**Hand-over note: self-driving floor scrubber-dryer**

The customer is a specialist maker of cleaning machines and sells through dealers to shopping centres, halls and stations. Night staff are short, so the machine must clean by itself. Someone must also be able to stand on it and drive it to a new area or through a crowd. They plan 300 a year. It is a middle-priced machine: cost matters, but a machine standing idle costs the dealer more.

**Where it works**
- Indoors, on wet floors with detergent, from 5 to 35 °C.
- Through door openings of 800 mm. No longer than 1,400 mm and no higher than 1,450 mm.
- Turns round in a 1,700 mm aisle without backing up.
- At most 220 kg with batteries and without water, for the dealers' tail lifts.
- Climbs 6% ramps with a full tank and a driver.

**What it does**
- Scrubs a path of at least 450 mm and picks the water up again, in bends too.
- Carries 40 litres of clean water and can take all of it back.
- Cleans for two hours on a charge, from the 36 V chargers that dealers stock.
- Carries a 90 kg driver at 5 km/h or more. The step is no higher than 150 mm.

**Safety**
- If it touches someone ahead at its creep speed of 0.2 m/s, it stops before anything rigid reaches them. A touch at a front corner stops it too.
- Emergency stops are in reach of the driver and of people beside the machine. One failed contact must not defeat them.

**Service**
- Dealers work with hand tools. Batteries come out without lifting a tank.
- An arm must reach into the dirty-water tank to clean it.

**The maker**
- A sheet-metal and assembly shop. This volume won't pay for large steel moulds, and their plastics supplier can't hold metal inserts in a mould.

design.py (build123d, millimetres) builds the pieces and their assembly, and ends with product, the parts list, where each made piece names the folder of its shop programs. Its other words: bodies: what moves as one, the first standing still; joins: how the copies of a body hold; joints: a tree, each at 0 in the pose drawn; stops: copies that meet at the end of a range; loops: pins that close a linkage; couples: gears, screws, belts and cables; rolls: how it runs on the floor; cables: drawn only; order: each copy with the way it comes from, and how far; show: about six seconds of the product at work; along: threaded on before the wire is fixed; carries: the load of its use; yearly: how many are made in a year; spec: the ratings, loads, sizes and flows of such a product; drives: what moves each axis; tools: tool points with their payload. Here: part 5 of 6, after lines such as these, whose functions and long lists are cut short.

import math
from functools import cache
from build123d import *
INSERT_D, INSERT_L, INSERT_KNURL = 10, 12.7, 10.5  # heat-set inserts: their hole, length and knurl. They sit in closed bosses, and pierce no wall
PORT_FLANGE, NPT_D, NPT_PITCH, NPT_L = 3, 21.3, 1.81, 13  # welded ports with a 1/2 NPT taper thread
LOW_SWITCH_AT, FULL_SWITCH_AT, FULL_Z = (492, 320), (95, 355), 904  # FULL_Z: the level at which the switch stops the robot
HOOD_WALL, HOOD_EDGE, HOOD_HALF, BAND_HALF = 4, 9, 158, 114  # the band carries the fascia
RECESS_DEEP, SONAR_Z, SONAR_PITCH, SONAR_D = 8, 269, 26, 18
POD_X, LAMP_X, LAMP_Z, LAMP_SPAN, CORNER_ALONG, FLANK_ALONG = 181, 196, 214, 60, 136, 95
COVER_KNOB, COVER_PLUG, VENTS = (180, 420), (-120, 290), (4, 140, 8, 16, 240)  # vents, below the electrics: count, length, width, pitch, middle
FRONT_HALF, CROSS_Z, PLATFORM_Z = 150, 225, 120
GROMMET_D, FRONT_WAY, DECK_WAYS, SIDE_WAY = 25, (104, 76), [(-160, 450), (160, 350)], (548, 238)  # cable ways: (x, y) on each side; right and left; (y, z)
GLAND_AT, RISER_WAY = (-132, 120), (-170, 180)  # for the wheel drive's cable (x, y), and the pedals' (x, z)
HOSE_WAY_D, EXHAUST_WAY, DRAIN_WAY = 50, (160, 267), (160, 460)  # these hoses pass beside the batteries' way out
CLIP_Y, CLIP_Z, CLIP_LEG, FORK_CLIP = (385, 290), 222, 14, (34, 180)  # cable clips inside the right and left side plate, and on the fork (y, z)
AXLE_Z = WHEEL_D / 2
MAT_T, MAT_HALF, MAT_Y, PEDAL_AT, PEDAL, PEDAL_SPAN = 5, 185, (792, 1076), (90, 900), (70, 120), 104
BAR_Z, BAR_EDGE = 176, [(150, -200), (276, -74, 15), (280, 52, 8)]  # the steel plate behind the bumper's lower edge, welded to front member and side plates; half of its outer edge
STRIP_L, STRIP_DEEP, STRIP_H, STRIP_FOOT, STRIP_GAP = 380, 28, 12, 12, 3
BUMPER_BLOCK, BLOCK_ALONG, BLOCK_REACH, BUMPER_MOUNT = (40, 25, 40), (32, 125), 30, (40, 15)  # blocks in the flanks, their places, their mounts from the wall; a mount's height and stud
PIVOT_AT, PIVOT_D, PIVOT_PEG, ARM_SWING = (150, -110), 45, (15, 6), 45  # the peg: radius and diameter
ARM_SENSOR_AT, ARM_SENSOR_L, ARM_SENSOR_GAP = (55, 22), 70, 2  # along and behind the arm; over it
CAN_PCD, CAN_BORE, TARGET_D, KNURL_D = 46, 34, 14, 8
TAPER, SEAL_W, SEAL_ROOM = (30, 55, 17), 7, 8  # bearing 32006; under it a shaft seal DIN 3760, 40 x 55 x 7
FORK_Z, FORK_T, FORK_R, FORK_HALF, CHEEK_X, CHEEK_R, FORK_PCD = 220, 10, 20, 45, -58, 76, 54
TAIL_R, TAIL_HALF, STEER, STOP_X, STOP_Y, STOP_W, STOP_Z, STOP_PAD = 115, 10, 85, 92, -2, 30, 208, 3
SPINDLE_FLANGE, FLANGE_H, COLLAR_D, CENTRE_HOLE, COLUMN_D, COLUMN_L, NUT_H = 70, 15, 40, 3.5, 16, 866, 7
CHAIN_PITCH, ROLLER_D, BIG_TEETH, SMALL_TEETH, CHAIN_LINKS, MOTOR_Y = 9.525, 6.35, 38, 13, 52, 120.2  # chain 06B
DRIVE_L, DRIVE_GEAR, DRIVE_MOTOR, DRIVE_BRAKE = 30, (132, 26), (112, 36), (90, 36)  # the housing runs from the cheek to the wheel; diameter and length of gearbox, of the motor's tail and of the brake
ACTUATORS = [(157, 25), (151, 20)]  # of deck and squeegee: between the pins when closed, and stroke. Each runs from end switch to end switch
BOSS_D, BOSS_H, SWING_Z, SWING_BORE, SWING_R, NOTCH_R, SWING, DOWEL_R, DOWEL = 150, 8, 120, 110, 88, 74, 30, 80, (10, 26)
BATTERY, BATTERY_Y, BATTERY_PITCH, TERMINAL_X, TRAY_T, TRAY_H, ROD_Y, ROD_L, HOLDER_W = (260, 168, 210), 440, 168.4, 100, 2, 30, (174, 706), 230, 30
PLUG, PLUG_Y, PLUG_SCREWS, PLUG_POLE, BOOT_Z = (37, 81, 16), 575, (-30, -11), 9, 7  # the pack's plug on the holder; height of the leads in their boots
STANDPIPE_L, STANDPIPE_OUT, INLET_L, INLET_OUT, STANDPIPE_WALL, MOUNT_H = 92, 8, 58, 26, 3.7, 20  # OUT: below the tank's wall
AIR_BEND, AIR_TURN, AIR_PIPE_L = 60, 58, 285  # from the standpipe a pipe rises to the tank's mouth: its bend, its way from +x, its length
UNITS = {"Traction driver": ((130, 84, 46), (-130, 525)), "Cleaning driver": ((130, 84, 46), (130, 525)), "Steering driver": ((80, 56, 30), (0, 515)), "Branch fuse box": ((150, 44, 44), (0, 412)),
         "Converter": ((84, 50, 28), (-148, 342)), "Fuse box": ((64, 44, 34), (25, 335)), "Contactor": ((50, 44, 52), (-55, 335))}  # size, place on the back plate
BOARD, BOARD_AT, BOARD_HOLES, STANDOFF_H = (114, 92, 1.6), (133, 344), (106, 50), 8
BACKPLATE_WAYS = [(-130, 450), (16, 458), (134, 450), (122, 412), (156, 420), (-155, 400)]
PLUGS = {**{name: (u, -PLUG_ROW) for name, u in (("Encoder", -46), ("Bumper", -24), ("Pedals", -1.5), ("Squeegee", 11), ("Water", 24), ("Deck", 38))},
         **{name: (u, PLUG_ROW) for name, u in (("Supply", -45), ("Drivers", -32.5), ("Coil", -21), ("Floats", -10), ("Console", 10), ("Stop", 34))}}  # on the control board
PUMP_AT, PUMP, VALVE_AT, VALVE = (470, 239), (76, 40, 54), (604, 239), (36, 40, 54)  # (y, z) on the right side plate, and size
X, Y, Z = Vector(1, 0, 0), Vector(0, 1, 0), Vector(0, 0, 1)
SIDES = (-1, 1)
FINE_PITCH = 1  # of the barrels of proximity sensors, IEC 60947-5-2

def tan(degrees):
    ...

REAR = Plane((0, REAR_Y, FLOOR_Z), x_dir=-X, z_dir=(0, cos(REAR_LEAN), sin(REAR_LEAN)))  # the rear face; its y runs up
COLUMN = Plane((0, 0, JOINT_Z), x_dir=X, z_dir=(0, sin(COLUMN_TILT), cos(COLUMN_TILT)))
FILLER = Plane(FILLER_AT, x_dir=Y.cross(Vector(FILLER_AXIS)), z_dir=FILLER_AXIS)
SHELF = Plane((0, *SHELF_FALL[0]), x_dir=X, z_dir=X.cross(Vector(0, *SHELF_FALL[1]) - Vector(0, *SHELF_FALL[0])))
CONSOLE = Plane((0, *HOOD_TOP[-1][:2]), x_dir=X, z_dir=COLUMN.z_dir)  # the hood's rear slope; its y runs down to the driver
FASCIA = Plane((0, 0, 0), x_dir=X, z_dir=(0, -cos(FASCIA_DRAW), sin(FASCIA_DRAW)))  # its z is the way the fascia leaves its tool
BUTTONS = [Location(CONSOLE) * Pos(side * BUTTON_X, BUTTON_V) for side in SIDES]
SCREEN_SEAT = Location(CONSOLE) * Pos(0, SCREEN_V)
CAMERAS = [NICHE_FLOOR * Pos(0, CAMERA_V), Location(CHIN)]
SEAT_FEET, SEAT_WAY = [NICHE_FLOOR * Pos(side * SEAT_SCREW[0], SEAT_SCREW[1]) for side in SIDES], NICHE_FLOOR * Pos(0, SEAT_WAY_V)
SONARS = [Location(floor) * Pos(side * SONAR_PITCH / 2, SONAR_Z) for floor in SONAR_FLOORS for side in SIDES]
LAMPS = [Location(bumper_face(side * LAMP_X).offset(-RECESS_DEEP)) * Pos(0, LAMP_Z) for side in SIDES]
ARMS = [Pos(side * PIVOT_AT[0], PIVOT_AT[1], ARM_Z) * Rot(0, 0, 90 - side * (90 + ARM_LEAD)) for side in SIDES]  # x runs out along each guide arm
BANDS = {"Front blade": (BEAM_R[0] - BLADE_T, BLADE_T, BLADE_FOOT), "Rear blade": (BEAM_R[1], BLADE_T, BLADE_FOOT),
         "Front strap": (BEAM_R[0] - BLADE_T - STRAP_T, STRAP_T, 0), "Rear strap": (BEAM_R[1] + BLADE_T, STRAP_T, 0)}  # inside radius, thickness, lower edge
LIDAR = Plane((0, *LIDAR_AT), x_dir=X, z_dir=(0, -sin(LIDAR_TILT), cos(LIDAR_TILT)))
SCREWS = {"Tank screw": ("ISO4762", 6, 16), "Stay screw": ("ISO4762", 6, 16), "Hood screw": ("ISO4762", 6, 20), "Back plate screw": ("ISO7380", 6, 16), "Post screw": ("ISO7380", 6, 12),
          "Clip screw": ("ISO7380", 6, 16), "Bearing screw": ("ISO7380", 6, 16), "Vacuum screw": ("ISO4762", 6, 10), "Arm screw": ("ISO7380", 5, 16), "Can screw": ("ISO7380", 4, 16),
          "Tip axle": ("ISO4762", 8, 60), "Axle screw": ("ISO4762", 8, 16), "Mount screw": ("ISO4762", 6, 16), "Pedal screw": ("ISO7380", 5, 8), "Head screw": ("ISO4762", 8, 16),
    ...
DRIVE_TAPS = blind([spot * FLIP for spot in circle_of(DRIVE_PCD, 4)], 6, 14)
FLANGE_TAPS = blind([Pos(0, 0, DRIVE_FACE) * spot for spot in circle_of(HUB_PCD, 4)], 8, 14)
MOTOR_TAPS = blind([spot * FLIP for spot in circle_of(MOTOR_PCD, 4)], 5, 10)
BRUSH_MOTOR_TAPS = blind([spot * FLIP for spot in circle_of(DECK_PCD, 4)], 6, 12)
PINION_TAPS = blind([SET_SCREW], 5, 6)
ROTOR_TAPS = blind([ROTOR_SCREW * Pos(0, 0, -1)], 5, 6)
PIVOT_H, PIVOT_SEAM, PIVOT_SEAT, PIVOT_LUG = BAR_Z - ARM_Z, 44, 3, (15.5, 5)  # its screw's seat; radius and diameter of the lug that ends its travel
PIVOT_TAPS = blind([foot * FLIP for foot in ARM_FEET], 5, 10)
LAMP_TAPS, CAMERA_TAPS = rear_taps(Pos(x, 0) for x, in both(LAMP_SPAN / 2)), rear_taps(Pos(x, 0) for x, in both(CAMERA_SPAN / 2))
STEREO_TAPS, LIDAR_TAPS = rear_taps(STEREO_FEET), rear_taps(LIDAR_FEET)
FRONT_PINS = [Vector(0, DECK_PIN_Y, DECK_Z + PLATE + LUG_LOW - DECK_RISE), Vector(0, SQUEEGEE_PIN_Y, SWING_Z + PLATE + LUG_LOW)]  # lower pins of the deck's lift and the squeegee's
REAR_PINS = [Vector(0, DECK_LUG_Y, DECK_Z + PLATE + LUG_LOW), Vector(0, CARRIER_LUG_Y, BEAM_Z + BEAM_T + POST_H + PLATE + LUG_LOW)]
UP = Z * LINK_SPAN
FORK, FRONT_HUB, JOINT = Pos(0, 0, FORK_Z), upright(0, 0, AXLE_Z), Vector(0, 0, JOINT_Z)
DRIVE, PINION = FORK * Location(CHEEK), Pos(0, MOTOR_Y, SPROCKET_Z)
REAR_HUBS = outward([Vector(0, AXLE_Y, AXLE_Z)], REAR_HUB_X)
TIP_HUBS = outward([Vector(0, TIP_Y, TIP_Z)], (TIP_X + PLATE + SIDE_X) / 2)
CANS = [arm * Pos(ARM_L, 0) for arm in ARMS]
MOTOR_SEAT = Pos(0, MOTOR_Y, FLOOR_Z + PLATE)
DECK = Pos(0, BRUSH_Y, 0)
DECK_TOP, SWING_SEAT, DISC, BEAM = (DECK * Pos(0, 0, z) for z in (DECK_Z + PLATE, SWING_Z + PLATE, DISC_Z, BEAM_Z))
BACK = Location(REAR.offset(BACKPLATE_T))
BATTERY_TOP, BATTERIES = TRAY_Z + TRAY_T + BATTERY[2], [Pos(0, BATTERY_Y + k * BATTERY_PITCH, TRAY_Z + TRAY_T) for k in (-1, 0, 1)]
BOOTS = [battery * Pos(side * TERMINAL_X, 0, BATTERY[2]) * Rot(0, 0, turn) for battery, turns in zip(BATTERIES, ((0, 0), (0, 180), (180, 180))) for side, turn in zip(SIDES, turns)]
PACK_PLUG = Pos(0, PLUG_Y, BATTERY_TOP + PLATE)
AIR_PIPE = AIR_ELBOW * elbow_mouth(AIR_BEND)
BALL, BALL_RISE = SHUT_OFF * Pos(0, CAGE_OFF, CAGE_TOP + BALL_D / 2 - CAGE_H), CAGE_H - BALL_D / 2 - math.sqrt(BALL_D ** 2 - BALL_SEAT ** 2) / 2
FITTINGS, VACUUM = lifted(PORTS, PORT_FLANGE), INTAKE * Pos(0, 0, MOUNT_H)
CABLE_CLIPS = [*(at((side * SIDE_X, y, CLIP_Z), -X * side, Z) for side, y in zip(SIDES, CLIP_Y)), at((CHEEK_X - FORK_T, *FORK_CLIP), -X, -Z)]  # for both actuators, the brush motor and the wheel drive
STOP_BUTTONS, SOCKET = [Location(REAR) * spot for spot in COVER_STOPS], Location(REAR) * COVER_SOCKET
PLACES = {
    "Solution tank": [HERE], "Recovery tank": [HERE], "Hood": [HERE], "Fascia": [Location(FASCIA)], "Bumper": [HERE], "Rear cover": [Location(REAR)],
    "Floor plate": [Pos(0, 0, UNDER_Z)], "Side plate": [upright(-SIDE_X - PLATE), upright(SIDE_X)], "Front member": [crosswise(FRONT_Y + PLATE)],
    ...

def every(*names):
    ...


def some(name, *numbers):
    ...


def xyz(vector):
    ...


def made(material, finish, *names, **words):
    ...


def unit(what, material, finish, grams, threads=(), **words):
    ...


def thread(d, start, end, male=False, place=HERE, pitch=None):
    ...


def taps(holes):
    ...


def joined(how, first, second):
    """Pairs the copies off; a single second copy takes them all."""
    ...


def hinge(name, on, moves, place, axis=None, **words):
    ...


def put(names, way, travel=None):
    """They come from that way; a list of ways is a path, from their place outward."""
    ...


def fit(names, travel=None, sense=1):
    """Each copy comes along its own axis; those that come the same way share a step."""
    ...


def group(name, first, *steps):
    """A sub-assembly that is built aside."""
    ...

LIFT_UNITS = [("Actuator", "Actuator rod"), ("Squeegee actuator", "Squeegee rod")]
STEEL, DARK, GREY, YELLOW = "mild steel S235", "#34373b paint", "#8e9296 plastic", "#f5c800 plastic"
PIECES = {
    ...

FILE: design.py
    **made("structural steel S355", DARK, "Guide arm", "Fork"), **made("steel C45", "zinc steel", "Spindle", "Column", "Link pin", "Roller shaft"),
    **made(STEEL, "zinc steel", "Axle spacer", "Chain wheel", "Eye spacer", "Tip sleeve", "Cover post", "Battery stop", "Motor plate", "Stay", "Rear stay"),
    **made("aluminium 6061-T6", "aluminium", "Head housing", "Deck boss", "Swing housing", "Swing shim", "Brush hub", "Beam", "Nozzle", "Beam post"), **made("aluminium 6061-T6", DARK, "Roller can"),
    **made("aluminium 5052-H32", "aluminium", "Back plate"), **made("stainless steel 304", "stainless steel", "Front strap", "Rear strap"),
    **made("rubber NR", "#cbb48c rubber", "Front blade", "Rear blade", "End seal"), **made("rubber EPDM", "black rubber", "Mat", "Stop pad"), **made("foam", "black rubber", "Vacuum gasket", "Lid gasket", "Tray pad", "Cover seal"),
    **made("PA12", YELLOW, "Hose clip", "Drain hook", "Debris basket"), **made("PA12", "black plastic", "Lidar seat"), **made("PA12", GREY, "Column collar"), **made("FR4", "green plastic", "Control board"),
    **made("ABS", YELLOW, "Filler cap", folder="cap"), **made("ABS", "#44484d plastic", "Tank lid"),

    **{name: {"bought": f"{standard} {'M' * (standard != 'TAPPING')}{d}x{length}"} for name, (standard, d, length) in SCREWS.items()},
    **dict.fromkeys(("Wheel bearing inner", "Wheel bearing outer"), {"bought": "BEARING 6204"}), **dict.fromkeys(("Roller bearing inner", "Roller bearing outer"), {"bought": "BEARING 6000"}),
    "Dowel": {"bought": "ISO2338 %dx%d" % DOWEL}, "Set screw": {"bought": "ISO4026 M5x6"}, "Battery rod": {"bought": f"ROD M8x{ROD_L}"}, "Stay stud": {"bought": "ROD M6x24"},
    "Sensor nut": {"bought": "ISO4035 M8x1"}, "Arm sensor nut": {"bought": "ISO4035 M12x1"}, "Rod nut": {"bought": "ISO4032 M8"}, "Cable gland": {"bought": "GLAND M16"}, "Tip nut": {"bought": "ISO7040 M8"},
    **dict.fromkeys(("Clip washer", "Tension washer"), {"bought": "ISO7089 M6"}), "Small insert": {"bought": f"INSERT M4x{HOOD_WALL}"},
    "Key": unit("parallel key DIN 6885 A 4 x 4 x 18", "steel", "steel", 2), "Magnet": unit("neodymium pot magnet 20 x 8, 90 N", "steel", "zinc steel", 18),
    "Sonar nut": unit("ring nut M18x1, 24 x 4", "PA6", "black plastic", 1, [thread(SONAR_D, 0, 4, pitch=1)]),
    "Cable clip": unit("cable P-clip 8, 12 wide", "PA6", "black plastic", 1), "Twin clip": unit("cable P-clip 10, 12 wide", "PA6", "black plastic", 1),
    **{name: unit(f"worm-drive hose clamp DIN 3017 {span}, 9 wide", "stainless steel", "stainless steel", grams)
       for name, span, grams in (("Water clamp", "12 to 22", 11), ("Drain clamp", "25 to 40", 15), ("Air clamp", "32 to 50", 18))},
    "Nozzle cuff": unit("push-on rubber cuff for suction hose 38", "rubber", "black rubber", 35),
    **dict.fromkeys(("Tank washer", "Back plate washer", "Hood washer"), unit("heavy washer DIN7349 M6, 17 x 3, zinc steel", "steel", "zinc steel", 5)),
    **dict.fromkeys(("Stay shim", "Stay washer", "Mount washer"), unit("large or penny washer ISO7093 M6, 18 x 1.6, zinc steel", "steel", "zinc steel", 3)),
    "Washer": unit("large or penny washer ISO7093 M8, 24 x 2, zinc steel", "steel", "zinc steel", 6),
    "Circlip": unit("shaft circlip DIN 471 10 x 1, groove 9.6 x 1.1", "spring steel", "blackened steel", 0.4, flexible=True),
    "Cross pin": unit("slotted spring pin ISO 8752 5 x 32", "spring steel", "blackened steel", 3), "Hub pin": unit("slotted spring pin ISO 8752 6 x 36", "spring steel", "blackened steel", 5),
    "Lock nut": unit("self-locking bearing nut M30x1.5, 45 x 7", "steel", "steel", 45, [thread(TAPER[0], 0, NUT_H)]),
    "Tail nut": unit("hex lock nut M12x1.5, 15 across flats, 2.8 high", "brass", "brass", 2, [thread(12, 0, 2.8)]),
    "Panel nut": unit("hex lock nut M22x1, 26 across flats, 2.5 high", "brass", "chrome", 4, [thread(22, 0, 2.5, pitch=1)]),
    "Beam knob": unit("star knob 40, M8x50 stud, DIN 6336", "PA6", YELLOW, 40, [thread(8, 0, -50, True)]),
    "Cover knob": unit("star knob 32, M6x16 stud, DIN 6336", "PA6", "black plastic", 16, [thread(6, 0, -16, True)]),
    "Roller screw": unit("shoulder screw 10 x 20, M8, ISO 7379", "steel", "zinc steel", 27, [thread(8, 0, -13, True)]),
    "Insert": unit(f"heat-set insert M6 x {INSERT_L}, opposed knurls {INSERT_KNURL} for a hole of {INSERT_D}", "brass", "brass", 6, [thread(6, 0, -INSERT_L)]),
    "Standoff": unit("male-female hexagon standoff M3 x 8 + 5, 5.5 across flats, brass", "brass", "brass", 2, [thread(3, 0, -5, True), thread(3, STANDOFF_H, STANDOFF_H - 6)]),
    **{name: unit(f"rubber buffer mount 20 x {high} M6, stud and tapped hole", "rubber", "black rubber", grams, [thread(6, 0, -stud, True), thread(6, high, high - 8)])
       for name, high, stud, grams in (("Rubber mount", MOUNT_H, 10, 18), ("Bumper mount", *BUMPER_MOUNT, 26))},
    **{name: unit(f"rubber grommet for a {hole} mm hole, {hole} x {hole - 6}, 5 mm panel", "rubber", "black rubber", grams)
       for name, hole, grams in (("Grommet", GROMMET_D, 3), ("Back plate grommet", GROMMET_D, 3), ("Hose grommet", HOSE_WAY_D, 6), ("Exhaust grommet", HOSE_WAY_D, 6))},
    "Edge trim": unit("rubber EPDM edge profile for 5 mm plate, 360 long", "rubber", "black rubber", 20), "Glide strip": unit("self-adhesive polyamide glide strip 24 x 3, 552 long", "PA6", "white plastic", 45),
    "Shaft seal": unit("rotary shaft seal 40 x 55 x 7, type AS, nbr", "rubber", "black rubber", 16),
    **{name: unit(f"rotary spring tensioner {PIVOT_D} x {PIVOT_H}, {ARM_SWING} degrees each way, 12 N m at its stops", "aluminium", "black paint", grams, taps(holes))
       for name, grams, holes in (("Pivot base", 80, ()), ("Pivot body", 160, PIVOT_TAPS))},
    "Pitch link": unit("stainless turnbuckle M8 with bushed eyes 10 and lock nuts, 150 between centres", "stainless steel", "stainless steel", 125),
    "Link bush": unit("flanged plain bush 10 x 12 x 6", "PA6", "#55585c plastic", 0.5),
    **{name: unit("tapered roller bearing 32006 X, cup and cone", "steel", "steel", grams) for name, grams in (("Taper cone", 110), ("Taper cup", 60))},
    **{name: unit("sealed ball bearing 6818-2RS, 90 x 115 x 13", "steel", "steel", grams) for name, grams in (("Swing bearing inner", 120), ("Swing bearing outer", 160))},
    **{name: unit("universal joint DIN 808, 32 x 104, bores 16", "steel", "steel", grams) for name, grams in (("Yoke", 160), ("Cross", 30))},
    "Column bearing": unit("two-bolt flanged plain bearing, shaft 16, bolts 53 apart", "PA6", "black plastic", 25),
    "Pinion": unit("sprocket 06B-1, 13 teeth, bore 12 with keyway 4", "steel", "steel", 100, taps(PINION_TAPS)), "Chain": unit("roller chain 06B-1, simplex, 52 pitches", "steel", "steel", 200),
    "Hand wheel": unit("steering wheel 325 for industrial trucks, steel hub, bore 16", "PP", "#2f3134 plastic", 1000),
    **{name: unit("polyurethane drive wheel 200 x 48, 300 kg", *rest) for name, *rest in (("Front rim", "aluminium", "#2b2d30 paint", 800), ("Front tyre", "rubber", "#c8743c rubber", 640))},
    **{name: unit("solid rubber wheel 200 x 50 for bearings 6204, 200 kg", *rest) for name, *rest in (("Rear rim", "aluminium", "#55585c paint", 870), ("Rear tyre", "rubber", "#3a3c3f rubber", 830))},
    "Tip wheel": unit("nylon wheel 50 x 30, plain bore 12", "PA6", "white plastic", 60), "Guide roller": unit("deflector roller 98 x 34, bore 8", "PP", "#a9adb1 plastic", 200),
    "End roller": unit("deflector roller 76 x 20, plain bore 10", "PP", "#a9adb1 plastic", 70), "Support wheel": unit("nylon wheel 63 x 20, plain bore 10", "PA6", "#a9adb1 plastic", 55),
    **{name: unit("disc brush 510, polypropylene bristles, steel drive plate", *rest) for name, *rest in (("Brush", "PP", "#1c2f6b plastic", 2900), ("Brush plate", "steel", "zinc steel", 110))},

    **{name: unit("wheel drive: motor 36 V 400 W, planetary gearbox 20:1, encoder, spring brake 36 V", "steel", "#2b2d30 paint", grams, taps(holes))
       for name, grams, holes in (("Wheel drive", 5200, DRIVE_TAPS), ("Drive flange", 780, FLANGE_TAPS))},
    **{name: unit("brushless gear motor 36 V 80 W, planetary gearbox 50:1, 10 N m, Hall sensors", "steel", finish, grams, taps(holes))
       for name, finish, grams, holes in (("Steering motor", "black paint", 1700, MOTOR_TAPS), ("Motor shaft", "steel", 45, ()))},
    **{name: unit("DC gear motor 36 V 400 W, gearbox 18:1, 180 rpm, 18 N m", "steel", finish, grams, taps(holes))
       for name, finish, grams, holes in (("Brush motor", "black paint", 6000, BRUSH_MOTOR_TAPS), ("Brush shaft", "steel", 160, ()))},
    **{name: unit(f"electric linear actuator 12 V 24 W, 750 N, 8 mm/s, closed {closed}, stroke {stroke}, self-locking, end switches, slotted rod eye, IP66", "aluminium", finish, grams)
       for names, (closed, stroke) in zip(LIFT_UNITS, ACTUATORS) for name, finish, grams in zip(names, ("aluminium", "stainless steel"), (520, 120))},
    **{name: unit("hollow-shaft absolute encoder 12 V 0.5 W, CAN, bore 16", "aluminium", "aluminium", grams, taps(holes))
       for name, grams, holes in (("Encoder", 140, ()), ("Encoder rotor", 30, ROTOR_TAPS))},
    "Vacuum motor": unit("two-stage bypass vacuum motor 36 V 470 W, 145 mm, 12 kPa sealed", "steel", "zinc steel", 2300),
    "Pump": unit("diaphragm pump 12 V 10 W, 1.5 l/min", "PP", "black plastic", 380), "Valve": unit("angle solenoid valve 12 V 6 W, normally closed, tail 12 and elbow tail 12", "PA6", "black plastic", 140),
    "Port": unit("spin-weld tank fitting 1/2 NPT", "HDPE", "black plastic", 4, [thread(NPT_D, PORT_FLANGE, -NPT_L, pitch=NPT_PITCH)]),
    "Drain tail": unit("spin-weld hose tail 32", "HDPE", "black plastic", 20),
    **{name: unit("soft drain-hose cuff, bore 32, with plug", "rubber", "black rubber", grams) for name, grams in (("Drain cuff", 60), ("Drain cap", 15))},
    **{name: unit(f"compression pipe bend 40, {angle} degrees, with two clamp nuts", "PP", "black plastic", 50) for name, angle in (("Inlet elbow", 90), ("Air elbow", AIR_BEND))},
    **{name: unit(what + ", 1/2 NPT", "PP", finish, grams, [thread(NPT_D, 0, -NPT_L, True, pitch=NPT_PITCH)])
       for name, what, finish, grams in (("Strainer", "water strainer, tail 12", "#2f9a4b plastic", 60), ("Empty switch", "side-mount reed float switch 12 V 0.5 A", "white plastic", 20),
                                         ("Full switch", "upright reed float switch 12 V 0.5 A", "white plastic", 20), ("Gauge elbow", "hose elbow, tail 12", "black plastic", 9))},
    "Water tail": unit("hose fitting M12x1.5, tail 12", "brass", "brass", 22, [thread(12, 0, -9, True)]),
    **{name: unit("ball-float shut-off with mesh cage, ball 44, and thumb-screw band clamp for pipe 40", "PP", "white plastic", grams) for name, grams in (("Air filter", 70), ("Float ball", 15))},
    "Battery": unit("sealed lead battery 12 V 80 Ah, 260 x 168 x 210", "ABS", "#3c3f43 plastic", 24000),
    "Terminal boot": unit("battery terminal boot for cable of 16 mm2", "rubber", "black rubber", 6), "Battery plug": unit("two-pole battery connector 120 A, mated pair", "PC", "#7d8186 plastic", 70),
    "Traction driver": unit("motor controller 36 V 70 A with brake output, CAN, enable input, IP65", "aluminium", "black paint", 600),
    "Cleaning driver": unit("two-channel motor controller 36 V 2 x 30 A, CAN, enable input, IP65", "aluminium", "black paint", 600),
    "Steering driver": unit("brushless servo driver 36 V 10 A, CAN, enable input, IP65", "aluminium", "black paint", 180),
    "Converter": unit("DC-DC converter 36 V to 12 V 15 A, remote on-off input, IP65", "aluminium", "aluminium", 260),
    "Fuse box": unit("fuse box 58 V with minus bar, fuses 60 A, 15 A and 7.5 A, IP65", "PA6", "black plastic", 110), "Contactor": unit("two-pole DC contactor 48 V 100 A, coil 12 V 6 W, IP65", "PA6", "black plastic", 380),
    "Branch fuse box": unit("fuse box 58 V with minus bar, fuses 40 A, 30 A and 10 A, IP65", "PA6", "black plastic", 220),
    "Lift relay": unit("plug-in relay, coil 12 V 0.5 W, 1 NO, 10 A, in a board socket with press-fit pins", "PA6", "black plastic", 25),
    "Computer": unit("navigation computer 12 V 20 W with USB hub, CAN and sonar inputs", "aluminium", "black paint", 650),
    "Screen": unit("touch display 4 inch, 5 V 2 W, USB", "ABS", "black plastic", 110),
    "Stop button": unit("emergency stop switch, M22 barrel, 40 mm mushroom, 2 NC, 10 A, IP65", "PA6", "#c8201a plastic", 50, [thread(22, 0, -20, True, pitch=1)]),
    "Key switch": unit("panel key switch 22 mm, 2 positions, 1 NO", "zinc", "chrome", 60, [thread(22, 0, -20, True, pitch=1)]),
    "Direction switch": unit("forward-reverse knob switch 22 mm, 2 positions, 2 NO", "PA6", "black plastic", 45, [thread(22, 0, -20, True, pitch=1)]),
    "Charge socket": unit("panel charging socket 22 mm, 48 V 15 A, with two interlock contacts, NC, 10 A, that its plug opens", "PA6", "black plastic", 40, [thread(22, 0, -20, True, pitch=1)]),
    "Foot switch": unit("flat foot switch 12 V, 1 NO", "PA6", "black plastic", 190), "Accelerator": unit("flat Hall-effect throttle pedal 3.3 V, proportional, spring return, IP66", "PA6", "black plastic", 220),
    "Contact strip": unit(f"normally closed safety edge {STRIP_H} x {STRIP_DEEP}, {STRIP_L} long, 17 of overtravel, a lead at each end, 24 V 1 A", "rubber", "black rubber", 120),
    "Roller sensor": unit("inductive proximity sensor M8x1, 40 long, 12 V", "stainless steel", "stainless steel", 15, [thread(8, 15.5, -24.5, True, pitch=FINE_PITCH)]),
    "Arm sensor": unit("inductive proximity sensor M12x1, 70 long, 12 V, normally closed, range 4", "stainless steel", "stainless steel", 40, [thread(12, 0, ARM_SENSOR_L, True, pitch=FINE_PITCH)]),
    "Sonar": unit("ultrasonic sensor M18x1, 12 V 0.2 W", "ABS", "#1d1e20 plastic", 14, [thread(SONAR_D, 0, -12, True, pitch=1)]),
    "Lamp": unit("LED running lamp 12 V 2 W", "PC", "white plastic", 25, taps(LAMP_TAPS)),
    "Depth camera": unit("depth camera 5 V 2 W, USB", "aluminium", "#17181a paint", 60, taps(CAMERA_TAPS)),
    "Stereo camera": unit("stereo camera 5 V 2 W, USB", "aluminium", "#17181a paint", 110, taps(STEREO_TAPS)),
    "Lidar": unit("2D lidar 5 V 2.5 W, USB", "ABS", "#1b1c20 plastic", 180, taps(LIDAR_TAPS)),
}

HANDS = ("right", "left")
LIFTS = ("deck", "squeegee")
LINK_BODIES = ("deck lower link", "deck upper link", "squeegee lower link")
BODIES = {
    "frame": every("Floor plate"),
    "fork": [*every("Spindle", "Fork", "Chain wheel", "Fork screw", "Taper cone", "Lock nut", "Encoder rotor", "Wheel drive", "Drive screw"), "Yoke-1", "Cross pin-1", "Set screw-2", "Twin clip-2", "Cable screw-3"],
    "front wheel": every("Drive flange", "Front rim", "Front tyre", "Wheel screw"), "pinion": [*every("Motor shaft", "Pinion", "Key"), "Set screw-1"],
    "cross": every("Cross"), "column": [*every("Column", "Hand wheel"), "Yoke-2", *some("Cross pin", 2, 3)],
    "deck": [*every("Deck plate", "Deck boss", "Deck screw", "Brush motor", "Shroud", "Shroud screw", "Water tail", "Tail nut", "Dowel", "Swing bearing inner", "Swing shim"), "Water clamp-3", *some("Lug", 1, 2),
             *some("Link pin", 3, 4), *some("Circlip", 5, 6, 7, 8), *some("Eye spacer", 3, 4)],
    "brush": every("Brush shaft", "Brush hub", "Hub pin", "Magnet", "Drive lug", "Brush", "Brush plate"),
    "swing": [*every("Swing plate", "Swing housing", "Swing bearing outer", "Swing screw"), *some("Lug", 3, 4), *some("Link pin", 5, 6), *some("Circlip", 9, 10, 11, 12), *some("Eye spacer", 5, 6)],
    "squeegee": [*every("Carrier plate", "Beam", "Nozzle", "Nozzle cuff", *BANDS, "End seal", "Flap screw", "Beam post", "Beam knob", "Strap screw", "Roller screw"), *some("Lug", 5, 6),
                 *some("Link pin", 7, 8), *some("Circlip", 13, 14, 15, 16), *some("Eye spacer", 7, 8)],
    **{name: [f"Link-{k + 1}", *some("Link bush", *range(4 * k + 1, 4 * k + 5))] for k, name in enumerate(LINK_BODIES)},
    **{f"{hand} pitch link": [f"Pitch link-{k}"] for k, hand in enumerate(HANDS, 1)}, "float ball": every("Float ball"),
}
JOINTS = [hinge("steer", "frame", "fork", FORK, range=[-STEER, STEER]), hinge("drive wheel", "fork", "front wheel", FRONT_HUB), hinge("steering rotor", "frame", "pinion", PINION),
          hinge("cross", "fork", "cross", JOINT, X), hinge("hand wheel", "frame", "column", Location(COLUMN)),
          {"name": "float", "type": "slide", "on": "frame", "moves": "float ball", "at": xyz(BALL.position), "axis": xyz(SHELF.z_dir), "range": [0, round(BALL_RISE, 2)], "holds_by": "load"}]
LOOPS = [{"between": ["cross", "column"], "at": xyz(JOINT + COLUMN.y_dir * 12.5), "axis": xyz(COLUMN.y_dir)}]


def strokes(k):
    """From the pose as drawn to the two end switches of actuator k."""
    (closed, stroke), drawn = ACTUATORS[k], (REAR_PINS[k] - FRONT_PINS[k] - UP).length
    return [round(closed + out - drawn, 2) + 0 for out in (0, stroke)]


for k, (lift, base, uppers) in enumerate((("deck", "frame", ["deck upper"]), ("squeegee", "swing", [f"{hand} pitch" for hand in HANDS]))):
    front, rear = FRONT_PINS[k], REAR_PINS[k]
    BODIES.update({f"{lift} {part}": every(name) for part, name in zip(("actuator", "rod"), LIFT_UNITS[k])})
    JOINTS += [hinge(f"{lift} actuator pivot", base, f"{lift} actuator", front + UP, X),
               {"name": f"{lift} lift", "type": "slide", "on": f"{lift} actuator", "moves": f"{lift} rod", "at": xyz(rear), "axis": xyz((rear - front - UP).normalized()), "range": strokes(k)},
               *(hinge(f"{upper} pivot", base, f"{upper} link", front + UP, X) for upper in uppers), hinge(f"{lift} lower pivot", base, f"{lift} lower link", front, X),
               hinge(f"{lift} hanger", f"{lift} lower link", lift, rear, X)]
    LOOPS += [*({"between": [f"{upper} link", lift], "at": xyz(rear + UP), "axis": xyz(X)} for upper in uppers),
              {"between": [f"{lift} rod", lift], "at": xyz(rear), "axis": xyz(X)}]
    if lift == "deck":
        JOINTS += [hinge("brush", "deck", "brush", DISC), hinge("swing", "deck", "swing", DECK * Pos(0, 0, SWING_Z), range=[-SWING, SWING])]
for k, hand in enumerate(HANDS, 1):
    rings, screws = (2 * k - 1, 2 * k), range(3 * k - 2, 3 * k + 1)
    BODIES[f"{hand} guide arm"] = [*(f"{name}-{k}" for name in ("Guide arm", "Pivot body", "Roller can", "Roller sensor", "Sensor nut")), *some("Roller bearing outer", *rings),
                                   *some("Arm screw", *screws), *some("Can screw", *screws)]
    JOINTS.append(hinge(f"{hand} guide arm", "frame", f"{hand} guide arm", ARMS[k - 1], range=[-ARM_SWING, ARM_SWING], holds_by="load"))
    for name, on, place, members in (("rear wheel", "frame", REAR_HUBS, [f"Rear rim-{k}", f"Rear tyre-{k}", *some("Wheel bearing outer", *rings)]),
                                     ("tip wheel", "frame", TIP_HUBS, [f"Tip wheel-{k}"]),
                                     ("guide roller", f"{hand} guide arm", CANS, [f"Guide roller-{k}", f"Roller shaft-{k}", *some("Roller bearing inner", *rings)]),
                                     ("end roller", "squeegee", PLACES["End roller"], [f"End roller-{k}"]), ("support wheel", "squeegee", PLACES["Support wheel"], [f"Support wheel-{k}"])):
        BODIES[f"{hand} {name}"] = members
        JOINTS.append(hinge(f"{hand} {name}", on, f"{hand} {name}", place[k - 1]))

SOLUTION_INSERTS, RECOVERY_INSERTS, HOOD_INSERTS = (some("Insert", *range(*span)) for span in ((1, 11), (11, 22), (22, 24)))
JOINS = [
    *joined("weld", every("Side plate", "Front member", "Cross member", "Platform", "Frame lug", "Stop plate"), every("Floor plate")), *joined("weld", every("Side plate"), every("Platform")),
    *joined("weld", every("Side plate", "Front member"), every("Bumper bar")), *joined("weld", every("Wheel guard"), every("Side plate")),
    *joined("weld", every("Side plate", "Frame lug"), every("Cross member")), *joined("weld", every("Stub axle"), every("Side plate")), *joined("weld", every("Stub axle"), every("Platform")),
    *joined("weld", every("Right tip bracket", "Left tip bracket"), every("Side plate")), *joined("weld", every("Lug"), every("Deck plate", "Swing plate", "Carrier plate")),
    *joined("weld", every("Battery rod"), every("Battery tray")), *joined("weld", every("Dowel"), every("Deck plate")), *joined("weld", every("Nozzle", "Beam post"), every("Beam")),
    *joined("weld", [*every("Emblem plate"), *some("Port", 1, 2, 4)], every("Solution tank")), *joined("weld", [*every("Standpipe", "Inlet pipe", "Drain tail"), "Port-3"], every("Recovery tank")),
    *joined("glue", every("Stop pad"), every("Stop plate")), *joined("glue", every("Mat"), every("Platform")), *joined("glue", every("Bumper block"), every("Bumper")),
    *joined("glue", every("Edge trim", "Glide strip"), every("Floor plate")), *joined("glue", every("Contact strip"), every("Bumper bar")), *joined("glue", every("Cover seal"), every("Rear cover")),
    *joined("glue", every("Slot bezel"), every("Fascia")), *joined("glue", every("Lid gasket"), every("Tank lid")),
    *joined("glue", every("Tray pad"), every("Battery tray")), *joined("glue", every("Magnet"), every("Brush hub")), *joined("magnet", every("Magnet"), every("Brush plate")),
    # The inserts are pressed hot into their bosses, as the moulding machine holds none
    *joined("press", SOLUTION_INSERTS, every("Solution tank")), *joined("press", RECOVERY_INSERTS, every("Recovery tank")), *joined("press", [*HOOD_INSERTS, *every("Small insert")], every("Hood")),
    *joined("press", every("Lift relay"), every("Control board")), *joined("press", every("Shaft seal"), every("Head housing")), *joined("press", every("Terminal boot"), every("Battery")),
    *joined("clamp", every("Air filter"), every("Air pipe")), *joined("clamp", every("Air elbow") * 2, every("Standpipe", "Air pipe")),
    *joined("clamp", every("Inlet elbow") * 2, every("Inlet pipe", "Debris basket")), *joined("press", every("Drain cap"), every("Drain cuff")),
    *joined("press", every("Wheel bearing outer"), every("Rear rim")), *joined("press", every("Roller bearing inner"), every("Roller shaft")), *joined("press", every("Guide roller"), every("Roller shaft")),
    *joined("press", every("Roller bearing outer"), every("Roller can")), *joined("press", every("Taper cup"), every("Head housing")), *joined("press", every("Hub pin"), every("Brush hub")),
    *joined("clamp", every("Water clamp", "Drain clamp", "Air clamp"),
            [*every("Strainer", "Gauge elbow", "Water tail"), *["Pump-1"] * 2, *["Valve-1"] * 2, *every("Drain tail", "Inlet pipe", "Vacuum motor")]),
    *joined("press", every("Cross pin"), ["Spindle-1", "Column-1", "Column-1"]),
    *joined("press", every("Link bush"), every("Link")), *joined("press", every("Swing bearing inner", "Swing bearing outer", "Nozzle cuff"), every("Deck boss", "Swing housing", "Nozzle")),
    *joined("rests", every("Filler cap", "Lid gasket"), every("Solution tank", "Recovery tank")), *joined("rests", every("Drain cuff"), every("Drain hook")),
]


def lift_steps(k):
    """Pin k goes through its link and lugs, and is clipped; the pitch links go on the squeegee's upper pins first."""
    spacers = {2: (1, 2), 3: (3, 4), 6: (5, 6), 7: (7, 8)}.get(k)
    links = [step for n, side in enumerate(SIDES, 1) for step in put(f"Pitch link-{n}", X * side, 15)] if k == 8 else []
    clips = some("Circlip", *{6: (), 8: (11, 12, 15, 16)}.get(k, (2 * k - 1, 2 * k)))
    way = [X * 115, -Z * 70, X * 250] if k == 2 else X * 115  # the upper front pin goes in under the side plate
    return [*(put(some("Eye spacer", *spacers), {3: Z * 110, 7: Y * 30}.get(k, -Y * 30)) if spacers else []), *put(f"Link pin-{k}", way), *links, *fit(clips, 10)]


def wheel_steps(k):
    out = X * SIDES[k - 1]
    bearing = [[f"Wheel bearing {ring}-{n}" for ring in ("inner", "outer")] for n in (2 * k - 1, 2 * k)]
    return [*group(f"rear wheel {k}", [f"Rear rim-{k}", f"Rear tyre-{k}"], put(bearing[0], -out, 20), put(f"Axle spacer-{k}", out, 40), put(bearing[1], out, 20)), *put(f"@rear wheel {k}", out, 60)]


def corner_steps(k):
    bearing, screws = [[f"Roller bearing {ring}-{n}" for ring in ("inner", "outer")] for n in (2 * k - 1, 2 * k)], range(3 * k - 2, 3 * k + 1)
    return [*group(f"tip wheel {k}", [f"Tip wheel-{k}"], fit([f"Tip sleeve-{k}"], 45)), *put(f"@tip wheel {k}", -Z, 50),
            *group(f"roller shaft {k}", [f"Roller shaft-{k}"], put(bearing[0], -Z, 60), put(bearing[1], Z, 15)),
            *group(f"guide {k}", [f"Roller can-{k}"], put(f"@roller shaft {k}", -Z, 40), put(f"Guide arm-{k}", -Z, 65), fit(some("Can screw", *screws)),
                   put(f"Guide roller-{k}", -Z, 40), fit([f"Roller sensor-{k}"], 30), fit([f"Sensor nut-{k}"], 20), put([f"Pivot base-{k}", f"Pivot body-{k}"], Z, 20), fit(some("Arm screw", *screws))),
            *put(f"@guide {k}", -Z, 30)]


def stop_steps(k):
    return [*put(f"Battery stop-{k}", [Y * 1.5 * SIDES[k - 1], Z * 235]), *fit([f"Rod nut-{k}"], 225)]


def link_steps(k):
    return group(f"link {k}", [f"Link-{k}"], fit(BODIES[LINK_BODIES[k - 1]][1:], 10, -1))


AIR_WAY = Plane(AIR_PIPE).z_dir
# Screws without a self-locking nut, in steel or aluminium, go in with medium threadlocker; taper threads with PTFE tape
ORDER = [
    {"put": every("Floor plate")}, *put(every("Side plate"), -Z, 30), *put(every("Front member", "Cross member", "Stop plate"), -Z, 240), *put(every("Frame lug"), -Z, 240),
    *put("Platform-1", Y, 320),
    *put(every("Right tip bracket", "Left tip bracket"), -Y, 70), *put("Bumper bar-1", -Y, 150), *fit("Stub axle", 80),
    *(step for k, side in enumerate(SIDES, 1) for step in put(f"Wheel guard-{k}", X * side, 20)), *put(every("Stop pad"), Y, 10),
    *fit([*every("Grommet", "Hose grommet", "Exhaust grommet", "Glide strip", "Cable clip"), "Twin clip-1"], 15), *put("Edge trim-1", [Y * 15, Z * 15]),
    *put("Cable screw-1", [X * 20, -Z * 260]), *put("Cable screw-2", [-X * 20, -Z * 260]),
    *put("Mat-1", Z, 160), *put(every("Foot switch", "Accelerator"), Z, 160), *fit("Pedal screw"),
    *wheel_steps(1), *wheel_steps(2), *fit("Washer", 10), *fit("Axle screw"),
    *corner_steps(1), *corner_steps(2), *fit("Tip axle"), *fit("Tip nut", 12), *fit("Pivot screw"), *fit("Arm sensor", 65), *fit("Arm sensor nut", 12),

    *group("head", every("Head housing"), put(["Taper cup-1", "Taper cone-1"], -Z, 35), put("Shaft seal-1", -Z, 15), put(["Taper cup-2", "Taper cone-2"], Z, 35)), *put("@head", -Z, 90), *fit("Head screw"),
    *group("pinion", every("Pinion"), fit(["Set screw-1"], 12)),
    *group("steering motor", every("Motor plate"), put(every("Steering motor", "Motor shaft"), Z, 50), fit("Motor screw"), put("Key-1", X, 8), put("@pinion", -Z, 30)), *put("@steering motor", Z, 50),
    *group("fork", every("Fork"), put(every("Wheel drive", "Drive flange"), X, 130), fit("Drive screw"), put(every("Front rim", "Front tyre"), X, 80), fit("Wheel screw"),
           put("Spindle-1", Z, 15), put("Chain wheel-1", Z, 160), fit("Fork screw")), *put("@fork", -Z, 200),
    *put("Lock nut-1", Z, 80), {"put": every("Chain"), "in_place": "wound"}, *fit("Tension washer", 10), *fit("Tension screw"),
    *put(every("Encoder", "Encoder rotor"), Z, 65), *fit("Encoder screw"), *fit(["Set screw-2"], 15),
    *put([*every("Yoke"), "Cross-1"], Z, 35), *fit(["Cross pin-1"], 40), *fit("Column", 40), *fit(["Cross pin-2"], 40),
    *(step for side, hand in zip(SIDES, HANDS) for step in put(f"{hand.title()} chain guard-1", [-Z * 3, X * side * 70, -Z * 45, X * side * 35, Y * 100, -Z * 200])),
    *(step for side, hand in zip(SIDES, HANDS) for step in put(f"{hand.title()} nose guard-1", [(0, -3.5, -3), X * side * 70, -Z * 30, Y * 160, -Z * 230])),
    *(step for k, side in enumerate(SIDES, 1) for step in put(some("Guard screw", k, k + 2), [-Z * 50, X * side * 40, Y * 100, -Z * 220])), *put(some("Guard screw", 5, 6, 7, 8), [-Z * 100, -Y * 150]),
    *fit("Cable gland", 15), *(step for name in ("Twin clip-2", "Cable screw-3") for step in put(name, [-X * 20, Y * 40, -Z * 200])),

    *group("solution tank", every("Solution tank"), fit([*SOLUTION_INSERTS, *some("Port", 1, 2, 4)], 20), fit(every("Strainer", "Gauge elbow", "Emblem plate", "Hose clip", "Drain hook"), 40),
           fit("Clip washer", 10), fit("Clip screw"), fit("Empty switch", 70), fit(some("Water clamp", 1, 2), 20)),
    *put("@solution tank", -Y, 960), *fit("Tank washer", 10), *fit("Tank screw"), *fit("Stay shim", 10),
    *group("vacuum", every("Vacuum motor"), fit(["Air clamp-2"], 20)),
    *group("hood", every("Hood"), fit([*HOOD_INSERTS, *every("Small insert")], 20), fit(every("Direction switch", "Key switch"), 50),
           *(put(f"Panel nut-{k}", [-CONSOLE.z_dir * 44, (-side * 40, -200, 0), (0, -150, 150)]) for k, side in enumerate(SIDES, 1)), fit("Screen", 15), fit("Screen screw")),
    *group("recovery tank", every("Recovery tank"), fit([*RECOVERY_INSERTS, "Port-3", "Drain tail-1"], 20), fit("Standpipe", 110), fit("Inlet pipe", 40), fit("Full switch", 250),
           fit(["Drain clamp-1", "Air clamp-1"], 30), put("Air elbow-1", [SHELF.z_dir * 16, (0, 270, 0), Z * 230]), put("Air pipe-1", [AIR_WAY * 16, (-55, 34, 42), AIR_WAY * 410]),
           put(every("Air filter", "Float ball"), [AIR_WAY * 13, (-6, 4, 12), (-3, 14, 24), Z * 100]), fit("Inlet elbow", 80),
           put("Debris basket-1", [-X * 14.5, Z * 90]), fit(every("Rubber mount", "Vacuum gasket"), 30), put("@vacuum", -Z, 20), fit("Vacuum screw"), fit("Stay stud", 20),
           put(every("Stay", "Rear stay"), -Z, 20), put("@hood", -Y + Z, 300), put("Computer-1", Z, 200), fit("Hood washer", 10), fit("Hood screw")),
    *put("@recovery tank", COLUMN.z_dir, 1060), *fit("Stay washer", 10), *fit("Stay screw"), *fit("Drain cuff", 60), *fit("Drain cap", 20),

    *group("swing bearing", every("Swing housing"), put(every("Swing bearing inner", "Swing bearing outer"), -Z, 20)),
    *group("swing", every("Swing plate"), put(some("Lug", 3, 4), Z, 10), put("@swing bearing", Z, 20), fit("Swing screw")),
    *group("deck plate", every("Deck plate"), put(some("Lug", 1, 2), Z, 10), put("Dowel-1", Z, 35)),
    *group("beam", every("Beam"), put(every("Nozzle", "Beam post"), Z, 10), *(put(name + "-1", -Z, 50) for name in BANDS), fit("Strap screw"), put(every("End seal"), -Z, 30), fit("Flap screw"),
           fit(every("End roller", "Support wheel"), 20), fit("Roller screw", 35), fit("Beam knob", 55)),
    *group("hub", every("Brush hub"), fit("Magnet", 12), fit("Drive lug")),
    *group("carrier", every("Carrier plate"), put(some("Lug", 5, 6), Z, 10)), *(step for k in (1, 2, 3) for step in link_steps(k)),
    *group("deck", every("Deck boss"), put("@swing", Z, 35), put("Swing shim-1", Z, 15), put("@deck plate", Z, 35), put(every("Brush motor", "Brush shaft"), Z, 60),
           fit("Deck screw"), put("@hub", -Z, 40), fit("Hub pin", 80), put("Shroud-1", -Z, 40), fit("Shroud screw"), fit("Water tail", 15), fit("Tail nut", 15), fit(["Water clamp-3"], 20),
           put("@link 1", -Y, 45), put("@link 2", -Y, 45), put(["Actuator-1", "Actuator rod-1"], -Y, 200), lift_steps(3), lift_steps(4),
           put("@link 3", Y, 45), put(every("Squeegee actuator", "Squeegee rod"), Y, 200), lift_steps(5), lift_steps(6), put("@carrier", Y, 45), lift_steps(7), lift_steps(8),
           put(every("Brush", "Brush plate"), -Z, 30), put("@beam", [Y * 40, -Z * 130]), fit("Nozzle cuff", 35)),
    *put("@deck", -Z, 200), *lift_steps(1), *lift_steps(2),

    *group("pump", every("Pump"), fit(some("Water clamp", 4, 5), 20)), *group("valve", every("Valve"), fit(some("Water clamp", 6, 7), 20)), *put(["@pump", "@valve"], -X, 40), *fit("Plumbing screw"),

    *fit("Column bearing", 70), *fit("Bearing screw"), *fit("Column collar", 70), *fit("Collar screw", 30), *fit("Hand wheel", 60), *fit(["Cross pin-3"], 40),
    *group("lidar", every("Lidar seat"), fit("Lidar", 10), fit("Lidar screw", 40)), *group("stereo", every("Slot bezel"), fit("Stereo camera", 45), fit("Stereo screw")),
    *group("fascia", every("Fascia"), fit("Depth camera", 30), fit("Camera screw"), put("@lidar", LIDAR.z_dir, 50), fit("Seat screw"), put("@stereo", -Y, 50)),
    *put("@fascia", FASCIA.z_dir, 120), *fit("Fascia screw"), *put("Filler cap-1", [FILLER.z_dir * 13, (-80, -20, 60)]), *group("lid", every("Tank lid"), fit("Lid gasket", 25, -1)), *put("@lid", Z, 25),

    *group("battery pack", every("Battery tray"), fit("Battery rod", 10), put(every("Tray pad"), Z, 30), put(every("Battery"), Z, 240), stop_steps(1), stop_steps(2), put("Battery holder-1", Z, 30),
           fit(some("Rod nut", 3, 4), 20), fit(every("Terminal boot", "Battery plug"), 20), fit("Plug screw")),
    *put("@battery pack", Y, 930), *fit("Pack screw"),
    *group("board", every("Control board"), fit("Lift relay", 15)),
    *group("back plate", every("Back plate"), fit(every(*UNITS, "Standoff", "Cover post", "Back plate grommet"), 15), fit(every("Unit screw", "Post screw")), put("@board", REAR.z_dir, 10), fit("Board screw")),
    *put("@back plate", REAR.z_dir, 30), *fit("Back plate washer", 10), *fit("Back plate screw"),
    *group("rear cover", every("Rear cover"), put("Cover seal-1", Z, 30), fit(every("Stop button", "Charge socket"), 50), fit(some("Panel nut", 3, 4, 5), 45)), *put("@rear cover", REAR.z_dir, 130), *fit("Cover knob", 20),
    *put("Contact strip-1", -Y, 40),
    *group("bumper", every("Bumper"), fit("Sonar", 30), fit("Sonar nut", 22), fit("Lamp", 15), fit("Lamp screw"), fit("Bumper block", 20, -1), fit("Bumper mount", 20)),
    *put("@bumper", -Y, 280), *fit("Mount washer", 10), *fit("Mount screw"),
]


def lead(d, finish, *runs, bend=4.4):
    """A cable along runs (body, corners), bent round each corner at so many diameters; it hangs free from one run to the next."""
    through = []
    for body, corners in (run if isinstance(run, tuple) else ("frame", run) for run in runs):
        points = [Vector(corner) for corner in corners]
        ways = [(b - a).normalized() for a, b in zip(points, points[1:])]
        cuts = [0, *(bend * d * tan(a.get_angle(b) / 2) for a, b in zip(ways, ways[1:])), 0]
        for k, way in enumerate(ways):
            room = min(1, (points[k + 1] - points[k]).length / (cuts[k] + cuts[k + 1] + 1))
            ends = (points[k] + way * cuts[k] * room, points[k + 1] - way * cuts[k + 1] * room)
            spots = [[body, xyz(end), xyz(way)] for end in (ends if (ends[1] - ends[0]).length > 2 else ends[k == len(ways) - 1:][:1])]
            through += [spot for spot in spots if not through or math.dist(spot[1], through[-1][1]) > 0.5]
    return {"d": d, "finish": finish, "through": through}


def on(place, *corners):
    """Corners given in a place's own coordinates."""
    return [(Location(place) * Pos(*corner)).position for corner in corners]


def socket(name, side, across, out):
    """From the socket in a unit's upper (1) or lower (-1) side, that far out."""
    (_, high, deep), (u, v) = UNITS[name]
    return on(BACK, *((u + across, v + side * (high / 2 + reach), deep / 2 - 2) for reach in (-4, out)))


def plug(name, across=0, high=42):
    """From a plug on the control board, that far off the back plate."""
    return on(BACK * Pos(*BOARD_AT) * Pos(*PLUGS[name]), (across, 0, STANDOFF_H + BOARD[2]), (across, 0, high))


def way_in(k, du=0, dv=0, high=21, deep=38):
    """Through a grommet of the back plate into the bay."""
    return on(BACK * Pos(*BACKPLATE_WAYS[k]), (du, dv, high), (du, dv, -deep))


def lane(name, across=0, into_bay=True):
    """From a plug down past the back plate's lower edge."""
    u = BOARD_AT[0] + PLUGS[name][0] + across
    return [*plug(name, across), *on(BACK, (u, 275, 42), (u, 275, -45))[:1 + into_bay]]


def dropped(way, z):
    """On from a way into the bay, down behind the recovery tank's belly."""
    return [*way, (way[-1].X, way[-1].Y, z)]


def level(z, *spots):
    return [(x, y, z) for x, y in spots]


def to_bumper(across, side, dx, dy):
    """Over the batteries, through the floor and forward under the frame."""
    (x, y), over = FRONT_WAY, [(-112, 620), (-124, 400), (-124, 250), (-85, 170)] if side < 0 else [(-100, 630), (70, 470), (70, 170)]
    return [*lane("Bumper", across), *level(521, *((u - 1.5 * across, v) for u, v in over)), *((side * x + dx, y + dy, z) for z in (380, 243 - dy)),
            *level(243 - dy, (side * (168 - dy), 30), (side * (168 - dy), -72))]


def beside_batteries(name, across, high, dx, dy, low):
    """From a plug round the right rear stay, and down through the floor."""
    x, y = DECK_WAYS[0]
    return [*lane(name, across), *level(high, (-171, 640), (-171, y + 40)), *((x + dx, y + dy, z) for z in (high - 50, low))]


def clipped(k, d, ahead, behind, up=0):
    """Forward through a cable clip of that size."""
    centre = on(CABLE_CLIPS[k], (up, 0, d / 2 + 1.5))[0]
    return [centre + Y * behind, centre - Y * ahead]


def terminal(k, out=60):
    """Out of a battery's boot."""
    return on(BOOTS[k], (0, 9, BOOT_Z), (0, out, BOOT_Z))


def pole(side, end, out):
    """Out of the battery plug's front (-1) or rear (1) end."""
    return on(PACK_PLUG, *((side * PLUG_POLE, end * (PLUG[1] / 2 + reach), PLUG[2] / 2) for reach in (-14, out)))


def computer(side, x):
    return on(PLACES["Computer"][0], (x, side * 75, 16), (x, side * 38, 16))


RED, BLACK, HOSE = "red rubber", "black rubber", "#55585c rubber"
SONAR_CHAIN = sorted(SONARS, key=lambda spot: math.atan2(spot.position.X, 200 - spot.position.Y))
MOTOR_SIDES = [on(PLACES[name][0], (-75, 50, -25), (-13, 50, -25)) for name, _ in LIFT_UNITS]
# Rails:  36 V: three batteries > plug > fuse box, in single leads of 16 mm2.  15 A: charging socket (1.5 mm2);  7.5 A: converter (1 mm2), which the key switch turns on;
#         60 A: > contactor > branch fuse box, 16 mm2 again (38 A running, 64 A peak).  From there a feed to each driver: traction 30 A (4 mm2), cleaning 40 A (6 mm2), steering 10 A (1.5 mm2)
#         12 V, 15 A: converter > control board, where each branch has a resettable fuse: stop circuit with actuators 5 A, safety edge with coil 1 A, computer 3 A, pump and valve 2 A,
#         lamps, sonars and corner sensors 1 A, encoder 0.5 A.  5 V, 3 A: computer > lidar, cameras, screen
# Traction driver: wheel motor (11 A, 25 peak), its brake and its encoder in one cable.  Steering driver: steering motor (3 A, 6 peak) and its Hall sensors.
# Cleaning driver: brush motor (11 A, 20 peak), vacuum motor (13 A), 2.5 mm2 each.  Board's bridges: deck and squeegee actuators (2 A each).  Board's switches: pump, valve, lamps.
# Board's inputs: foot switch, accelerator, direction switch, float switches, roller and arm sensors, safety edge.  CAN: computer, board, drivers, encoder.  Computer: sonar bus (through the board), USB.
# Both stop buttons and the charging socket's interlock lie in series in two channels: one feeds the contactor's coil and the bridges (4.5 A, on a 10 A plug), the other enables the drivers
# and holds the lift relay on the board, whose contact lies in the bridges' supply.
# A stop, or the charger's plug, cuts all drives, and the brake closes. The safety edge is normally closed and carries the coil's 0.5 A, so a hit or a cut lead drops the contactor too;
# the direction switch bridges it in reverse. The board latches a stop when an arm sensor opens.
# Beyond the 16 mm2 leads each cable holds both leads of its load and its signal cores, drawn as one
CABLES = [
    *(lead(9, BLACK, [terminal(a)[0], terminal(b)[0]]) for a, b in ((1, 3), (2, 4))),
    lead(9, BLACK, [*terminal(0), *pole(-1, -1, 70)[::-1]]), lead(9, RED, [*terminal(5, 120), *pole(1, -1, 46)[::-1]]),
    *(lead(9, colour, [*pole(side, 1, 16), (6 * side - 37, 690, BATTERY_TOP + 13), *socket("Fuse box", -1, 12 - 6 * side, 85)[::-1]]) for side, colour in zip(SIDES, (BLACK, RED))),
    *(lead(9, colour, [*socket("Fuse box", -1, -12 - 6 * side, 44 - 6 * side), *socket("Contactor", -1, 6 * side, 44 - 6 * side)[::-1]]) for side, colour in zip(SIDES, (BLACK, RED))),
    *(lead(9, colour, [socket("Contactor", 1, 6 * side, 0)[0], socket("Branch fuse box", -1, 6 * side - 55, 0)[0]]) for side, colour in zip(SIDES, (BLACK, RED))),
    *(lead(d, BLACK, [*socket("Branch fuse box", 1, start, 12), *socket(name, -1, end, 12)[::-1]])
      for name, d, start, end in (("Traction driver", 10, -61, 51), ("Steering driver", 7, -15, -15), ("Cleaning driver", 11.5, 61, -51))),
    lead(6, BLACK, [*socket("Fuse box", 1, -18, 21), *on(BACK, (-40, 378, 8), (-85, 378, 8)), *socket("Converter", 1, 26, 23)[::-1]]),
    lead(7, BLACK, [*socket("Fuse box", 1, 0, 22), *on(BACK, (25, 379, 88), (0, 190, 88), (COVER_PLUG[0], 190, 43)), *on(SOCKET, (0, 0, -70), (0, 0, -45))]),  # slack, to lay the cover aside
    lead(7, BLACK, [*socket("Converter", 1, 12, 33), *on(BACK, (-136, 400, 66), (45, 400, 66)), *plug("Supply", 0, 66)[::-1]]),
    lead(4, BLACK, [*plug("Drivers"), *socket("Cleaning driver", -1, -34, 30)[::-1]]),
    *(lead(4, BLACK, [*socket("Steering driver", 1, 24 * side, 40), *socket(name, 1, -45 * side, 16)[::-1]]) for side, name in zip(SIDES, ("Traction driver", "Cleaning driver"))),
    lead(4, BLACK, [*plug("Coil", 0, 76), *on(BACK * Pos(*UNITS["Contactor"][1]), (18, 0, 76), (18, 0, 52))]),
    lead(7, BLACK, [*plug("Stop", 0, 62), *on(BACK, (170, 210, 62), (110, 210, 88), (150, 480, 88)), *on(STOP_BUTTONS[1], (0, -36, -38), (0, -10, -38))]),  # with slack as well
    lead(7, BLACK, [on(button, (-10 * side, 0, -38))[0] for side, button in zip(SIDES, STOP_BUTTONS)]),
    lead(7, BLACK, [*on(STOP_BUTTONS[0], (0, -10, -38), (0, -36, -38)), *on(BACK, (-150, 480, 88)), *on(SOCKET, (0, 60, -38), (0, 10, -38))]),  # to the charger's interlock

    # Between the gland and the clip on the fork the wheel drive's cable hangs in a free loop, which lets it steer from lock to lock
    lead(10, BLACK, [socket("Traction driver", -1, 0, 0)[0], *dropped(way_in(0, deep=41), 574), *level(574, (105, 590), (-128, 400), (-128, 260)), (-128, 150, 500),
                     *((*GLAND_AT, z) for z in (400, 135)), (GLAND_AT[0], 188, 135), (-95, 188, FORK_CLIP[1]), (-95, 140, FORK_CLIP[1])],
         ("fork", [*clipped(2, 10, FORK_CLIP[0] + 32, 12), (CHEEK_X - FORK_T - 6.5, -32, AXLE_Z + math.sqrt(DRIVE_MOTOR[0] ** 2 / 4 - 32 ** 2))])),
    lead(7, BLACK, [socket("Steering driver", -1, 16, 0)[0], *dropped(way_in(1, high=13), 560), *level(560, (-16, 200), (0, MOTOR_Y)), *on(MOTOR_SEAT, (0, 0, 142))]),
    lead(5, BLACK, [*lane("Encoder"), *level(535, (-80, 640), (-14, 560), (-14, 250)), (-58, 150, 480), (-55, 30, 400), (-55, 0, 341), (-27, 0, 341)]),
    lead(8, BLACK, [socket("Cleaning driver", -1, -0.3, 0)[0], *dropped(way_in(2, -4.3), 546), *level(546, (-110, 600), (110, 400), DECK_WAYS[1]), (*DECK_WAYS[1], CLIP_Z), *clipped(1, 8, 75, 20),
                    (120, 215, CLIP_Z), (118, 260, CLIP_Z)], ("deck", on(DECK_TOP, (112, -55, 80), (112, 0, 80), (74, 0, 80)))),
    lead(8, BLACK, [socket("Cleaning driver", -1, 8.3, 0)[0], *dropped(way_in(2, 4.3), 560), (-125, 600, 560), *on(VACUUM, (-125, 0, 110), (-44, 0, 110))]),
    lead(5, BLACK, [*beside_batteries("Deck", 0, 524, -4, -4, 243), *clipped(0, 10, 70, 18, 2.5), (-160, 270, 210)], ("deck actuator", MOTOR_SIDES[0])),
    lead(5, BLACK, [*beside_batteries("Squeegee", 0, 514, 3, -3, 236), *clipped(0, 10, 45, 18, -2.5), (-125, 340, CLIP_Z), (-115, 440, CLIP_Z)], ("squeegee actuator", MOTOR_SIDES[1])),
    *(lead(4, BLACK, [*beside_batteries("Water", 3 * side, 498 + 4 * side, -3 * side, 4, SIDE_WAY[1] + 3 * side), *((x, SIDE_WAY[0], SIDE_WAY[1] + 3 * side) for x in (-160, -218)), (-218, y - side * size[0] / 2, z)])
      for side, (y, z), size in ((-1, PUMP_AT, PUMP), (1, VALVE_AT, VALVE))),
    *(lead(4, BLACK, [*lane("Pedals", -3 * side, False), *((RISER_WAY[0] + 3 * side, y, z) for y, z in ((758, 320), (758, RISER_WAY[1]), (803 - 3 * side, RISER_WAY[1]), (803 - 3 * side, PLATFORM_Z + 8))),
                      (side * (PEDAL_AT[0] - 20), 803 - 3 * side, PLATFORM_Z + 8), (side * (PEDAL_AT[0] - 20), PEDAL_AT[1] - 43, PLATFORM_Z + 14)]) for side in SIDES),
    lead(3, BLACK, [*plug("Floats", 2), *dropped(way_in(3, 0, 0, 42, 28), 578), *level(578, (-119, 630), (-147, 560), (-147, LOW_SWITCH_AT[0])), *on(FITTINGS[1], (0, 0, 35), (0, 0, 8))]),
    lead(3, BLACK, [*plug("Floats", -2), *dropped(way_in(3, -5, 0, 42, 28), 584), *level(584, (-100, 630)), *on(FITTINGS[2], (0, 0, 96), (0, 0, 8))]),
    lead(4, BLACK, [*to_bumper(11.2, -1, -3, -4), (-225, -66, 255), *on(SONAR_CHAIN[0], (0, -4, -45), (0, -4, -24))]),
    *(lead(3, BLACK, [*on(a, (0, 4 * SIDES[1 - k % 2], -24), (0, 4 * SIDES[1 - k % 2], -35)), *on(b, (0, 4 * SIDES[1 - k % 2], -35), (0, 4 * SIDES[1 - k % 2], -24))])
      for k, (a, b) in enumerate(zip(SONAR_CHAIN, SONAR_CHAIN[1:]))),
    lead(3, BLACK, [*to_bumper(-11.2, 1, 3, -4), (164, -118, 239), *on(LAMPS[1], (2, 0, -20), (2, 0, 0))]),
    lead(3, BLACK, [*on(LAMPS[1], (-2, 0, 0), (-2, 0, -16)), (0, -135, LAMP_Z), *on(LAMPS[0], (0, 0, -16), (0, 0, 0))]),
    *(lead(3, BLACK, [*to_bumper(-1.6 * side, side, -4 * side, -1), *((side * (STRIP_L / 2 - 10), -113, z) for z in (232, BAR_Z + STRIP_H))]) for side in SIDES),
    *(lead(4, BLACK, [*to_bumper(-4.8 * side, side, 4 * side, 2), *on(sensor, (0, 0, ARM_SENSOR_L + 45), (0, 0, ARM_SENSOR_L))]) for side, sensor in zip(SIDES, PLACES["Arm sensor"])),
    *(lead(3, BLACK, [*to_bumper(-8 * side, side, -3 * side, 5), (side * 163, -72, 163), (side * 200, -68, 163)],
           (f"{hand} guide arm", [*on(arm, (72, 14 * side, 43), (72, 0, 43), (72, 0, CAN_BORE / 2)), *on(sensor, (0, 0, 15.5))]))
      for side, hand, arm, sensor in zip(SIDES, HANDS, ARMS, PLACES["Roller sensor"])),

    lead(7, BLACK, [*plug("Console", 5, 46), *dropped(way_in(4, 3, 0, 46), 546), *level(546, (-134, 625), (-130, 580), (0, 440), (0, 215)), (-18, 200, 660), (-18, 356, 1008), computer(1, -18)[1]]),
    lead(4, BLACK, [*plug("Console", -3), *dropped(way_in(4, -5, 0, 42), 546), *level(546, (-126, 630), (-122, 584), (9, 443), (9, 225)), (19, 200, 690), (19, 346, 1002), (19, 410, 1002),
                    *on(BUTTONS[0], (0, 0, -80), (0, 0, -45))]),
    lead(4, BLACK, [socket("Converter", 1, -7, 0)[0], *dropped(way_in(5, high=12), 560), *level(560, (120, 620), (19, 430), (19, 180)), (19, 172, 670), (19, 336, 1020), *on(BUTTONS[1], (0, 0, -66), (0, 0, -45))]),
    lead(4, BLACK, [*on(SCREEN_SEAT, (0, 0, -8), (0, 0, -35)), (-36, 420, 1030), *computer(1, -36)]),
    lead(4, BLACK, [*on(LIDAR, (0, -3, 0)), *on(SEAT_WAY, (0, -22, -26)), *computer(-1, -30)]),
    lead(4, BLACK, [*on(CAMERAS[0], (0, 0, 0), (0, 0, -35)), (-10, 90, 1005), *computer(-1, -10)]),
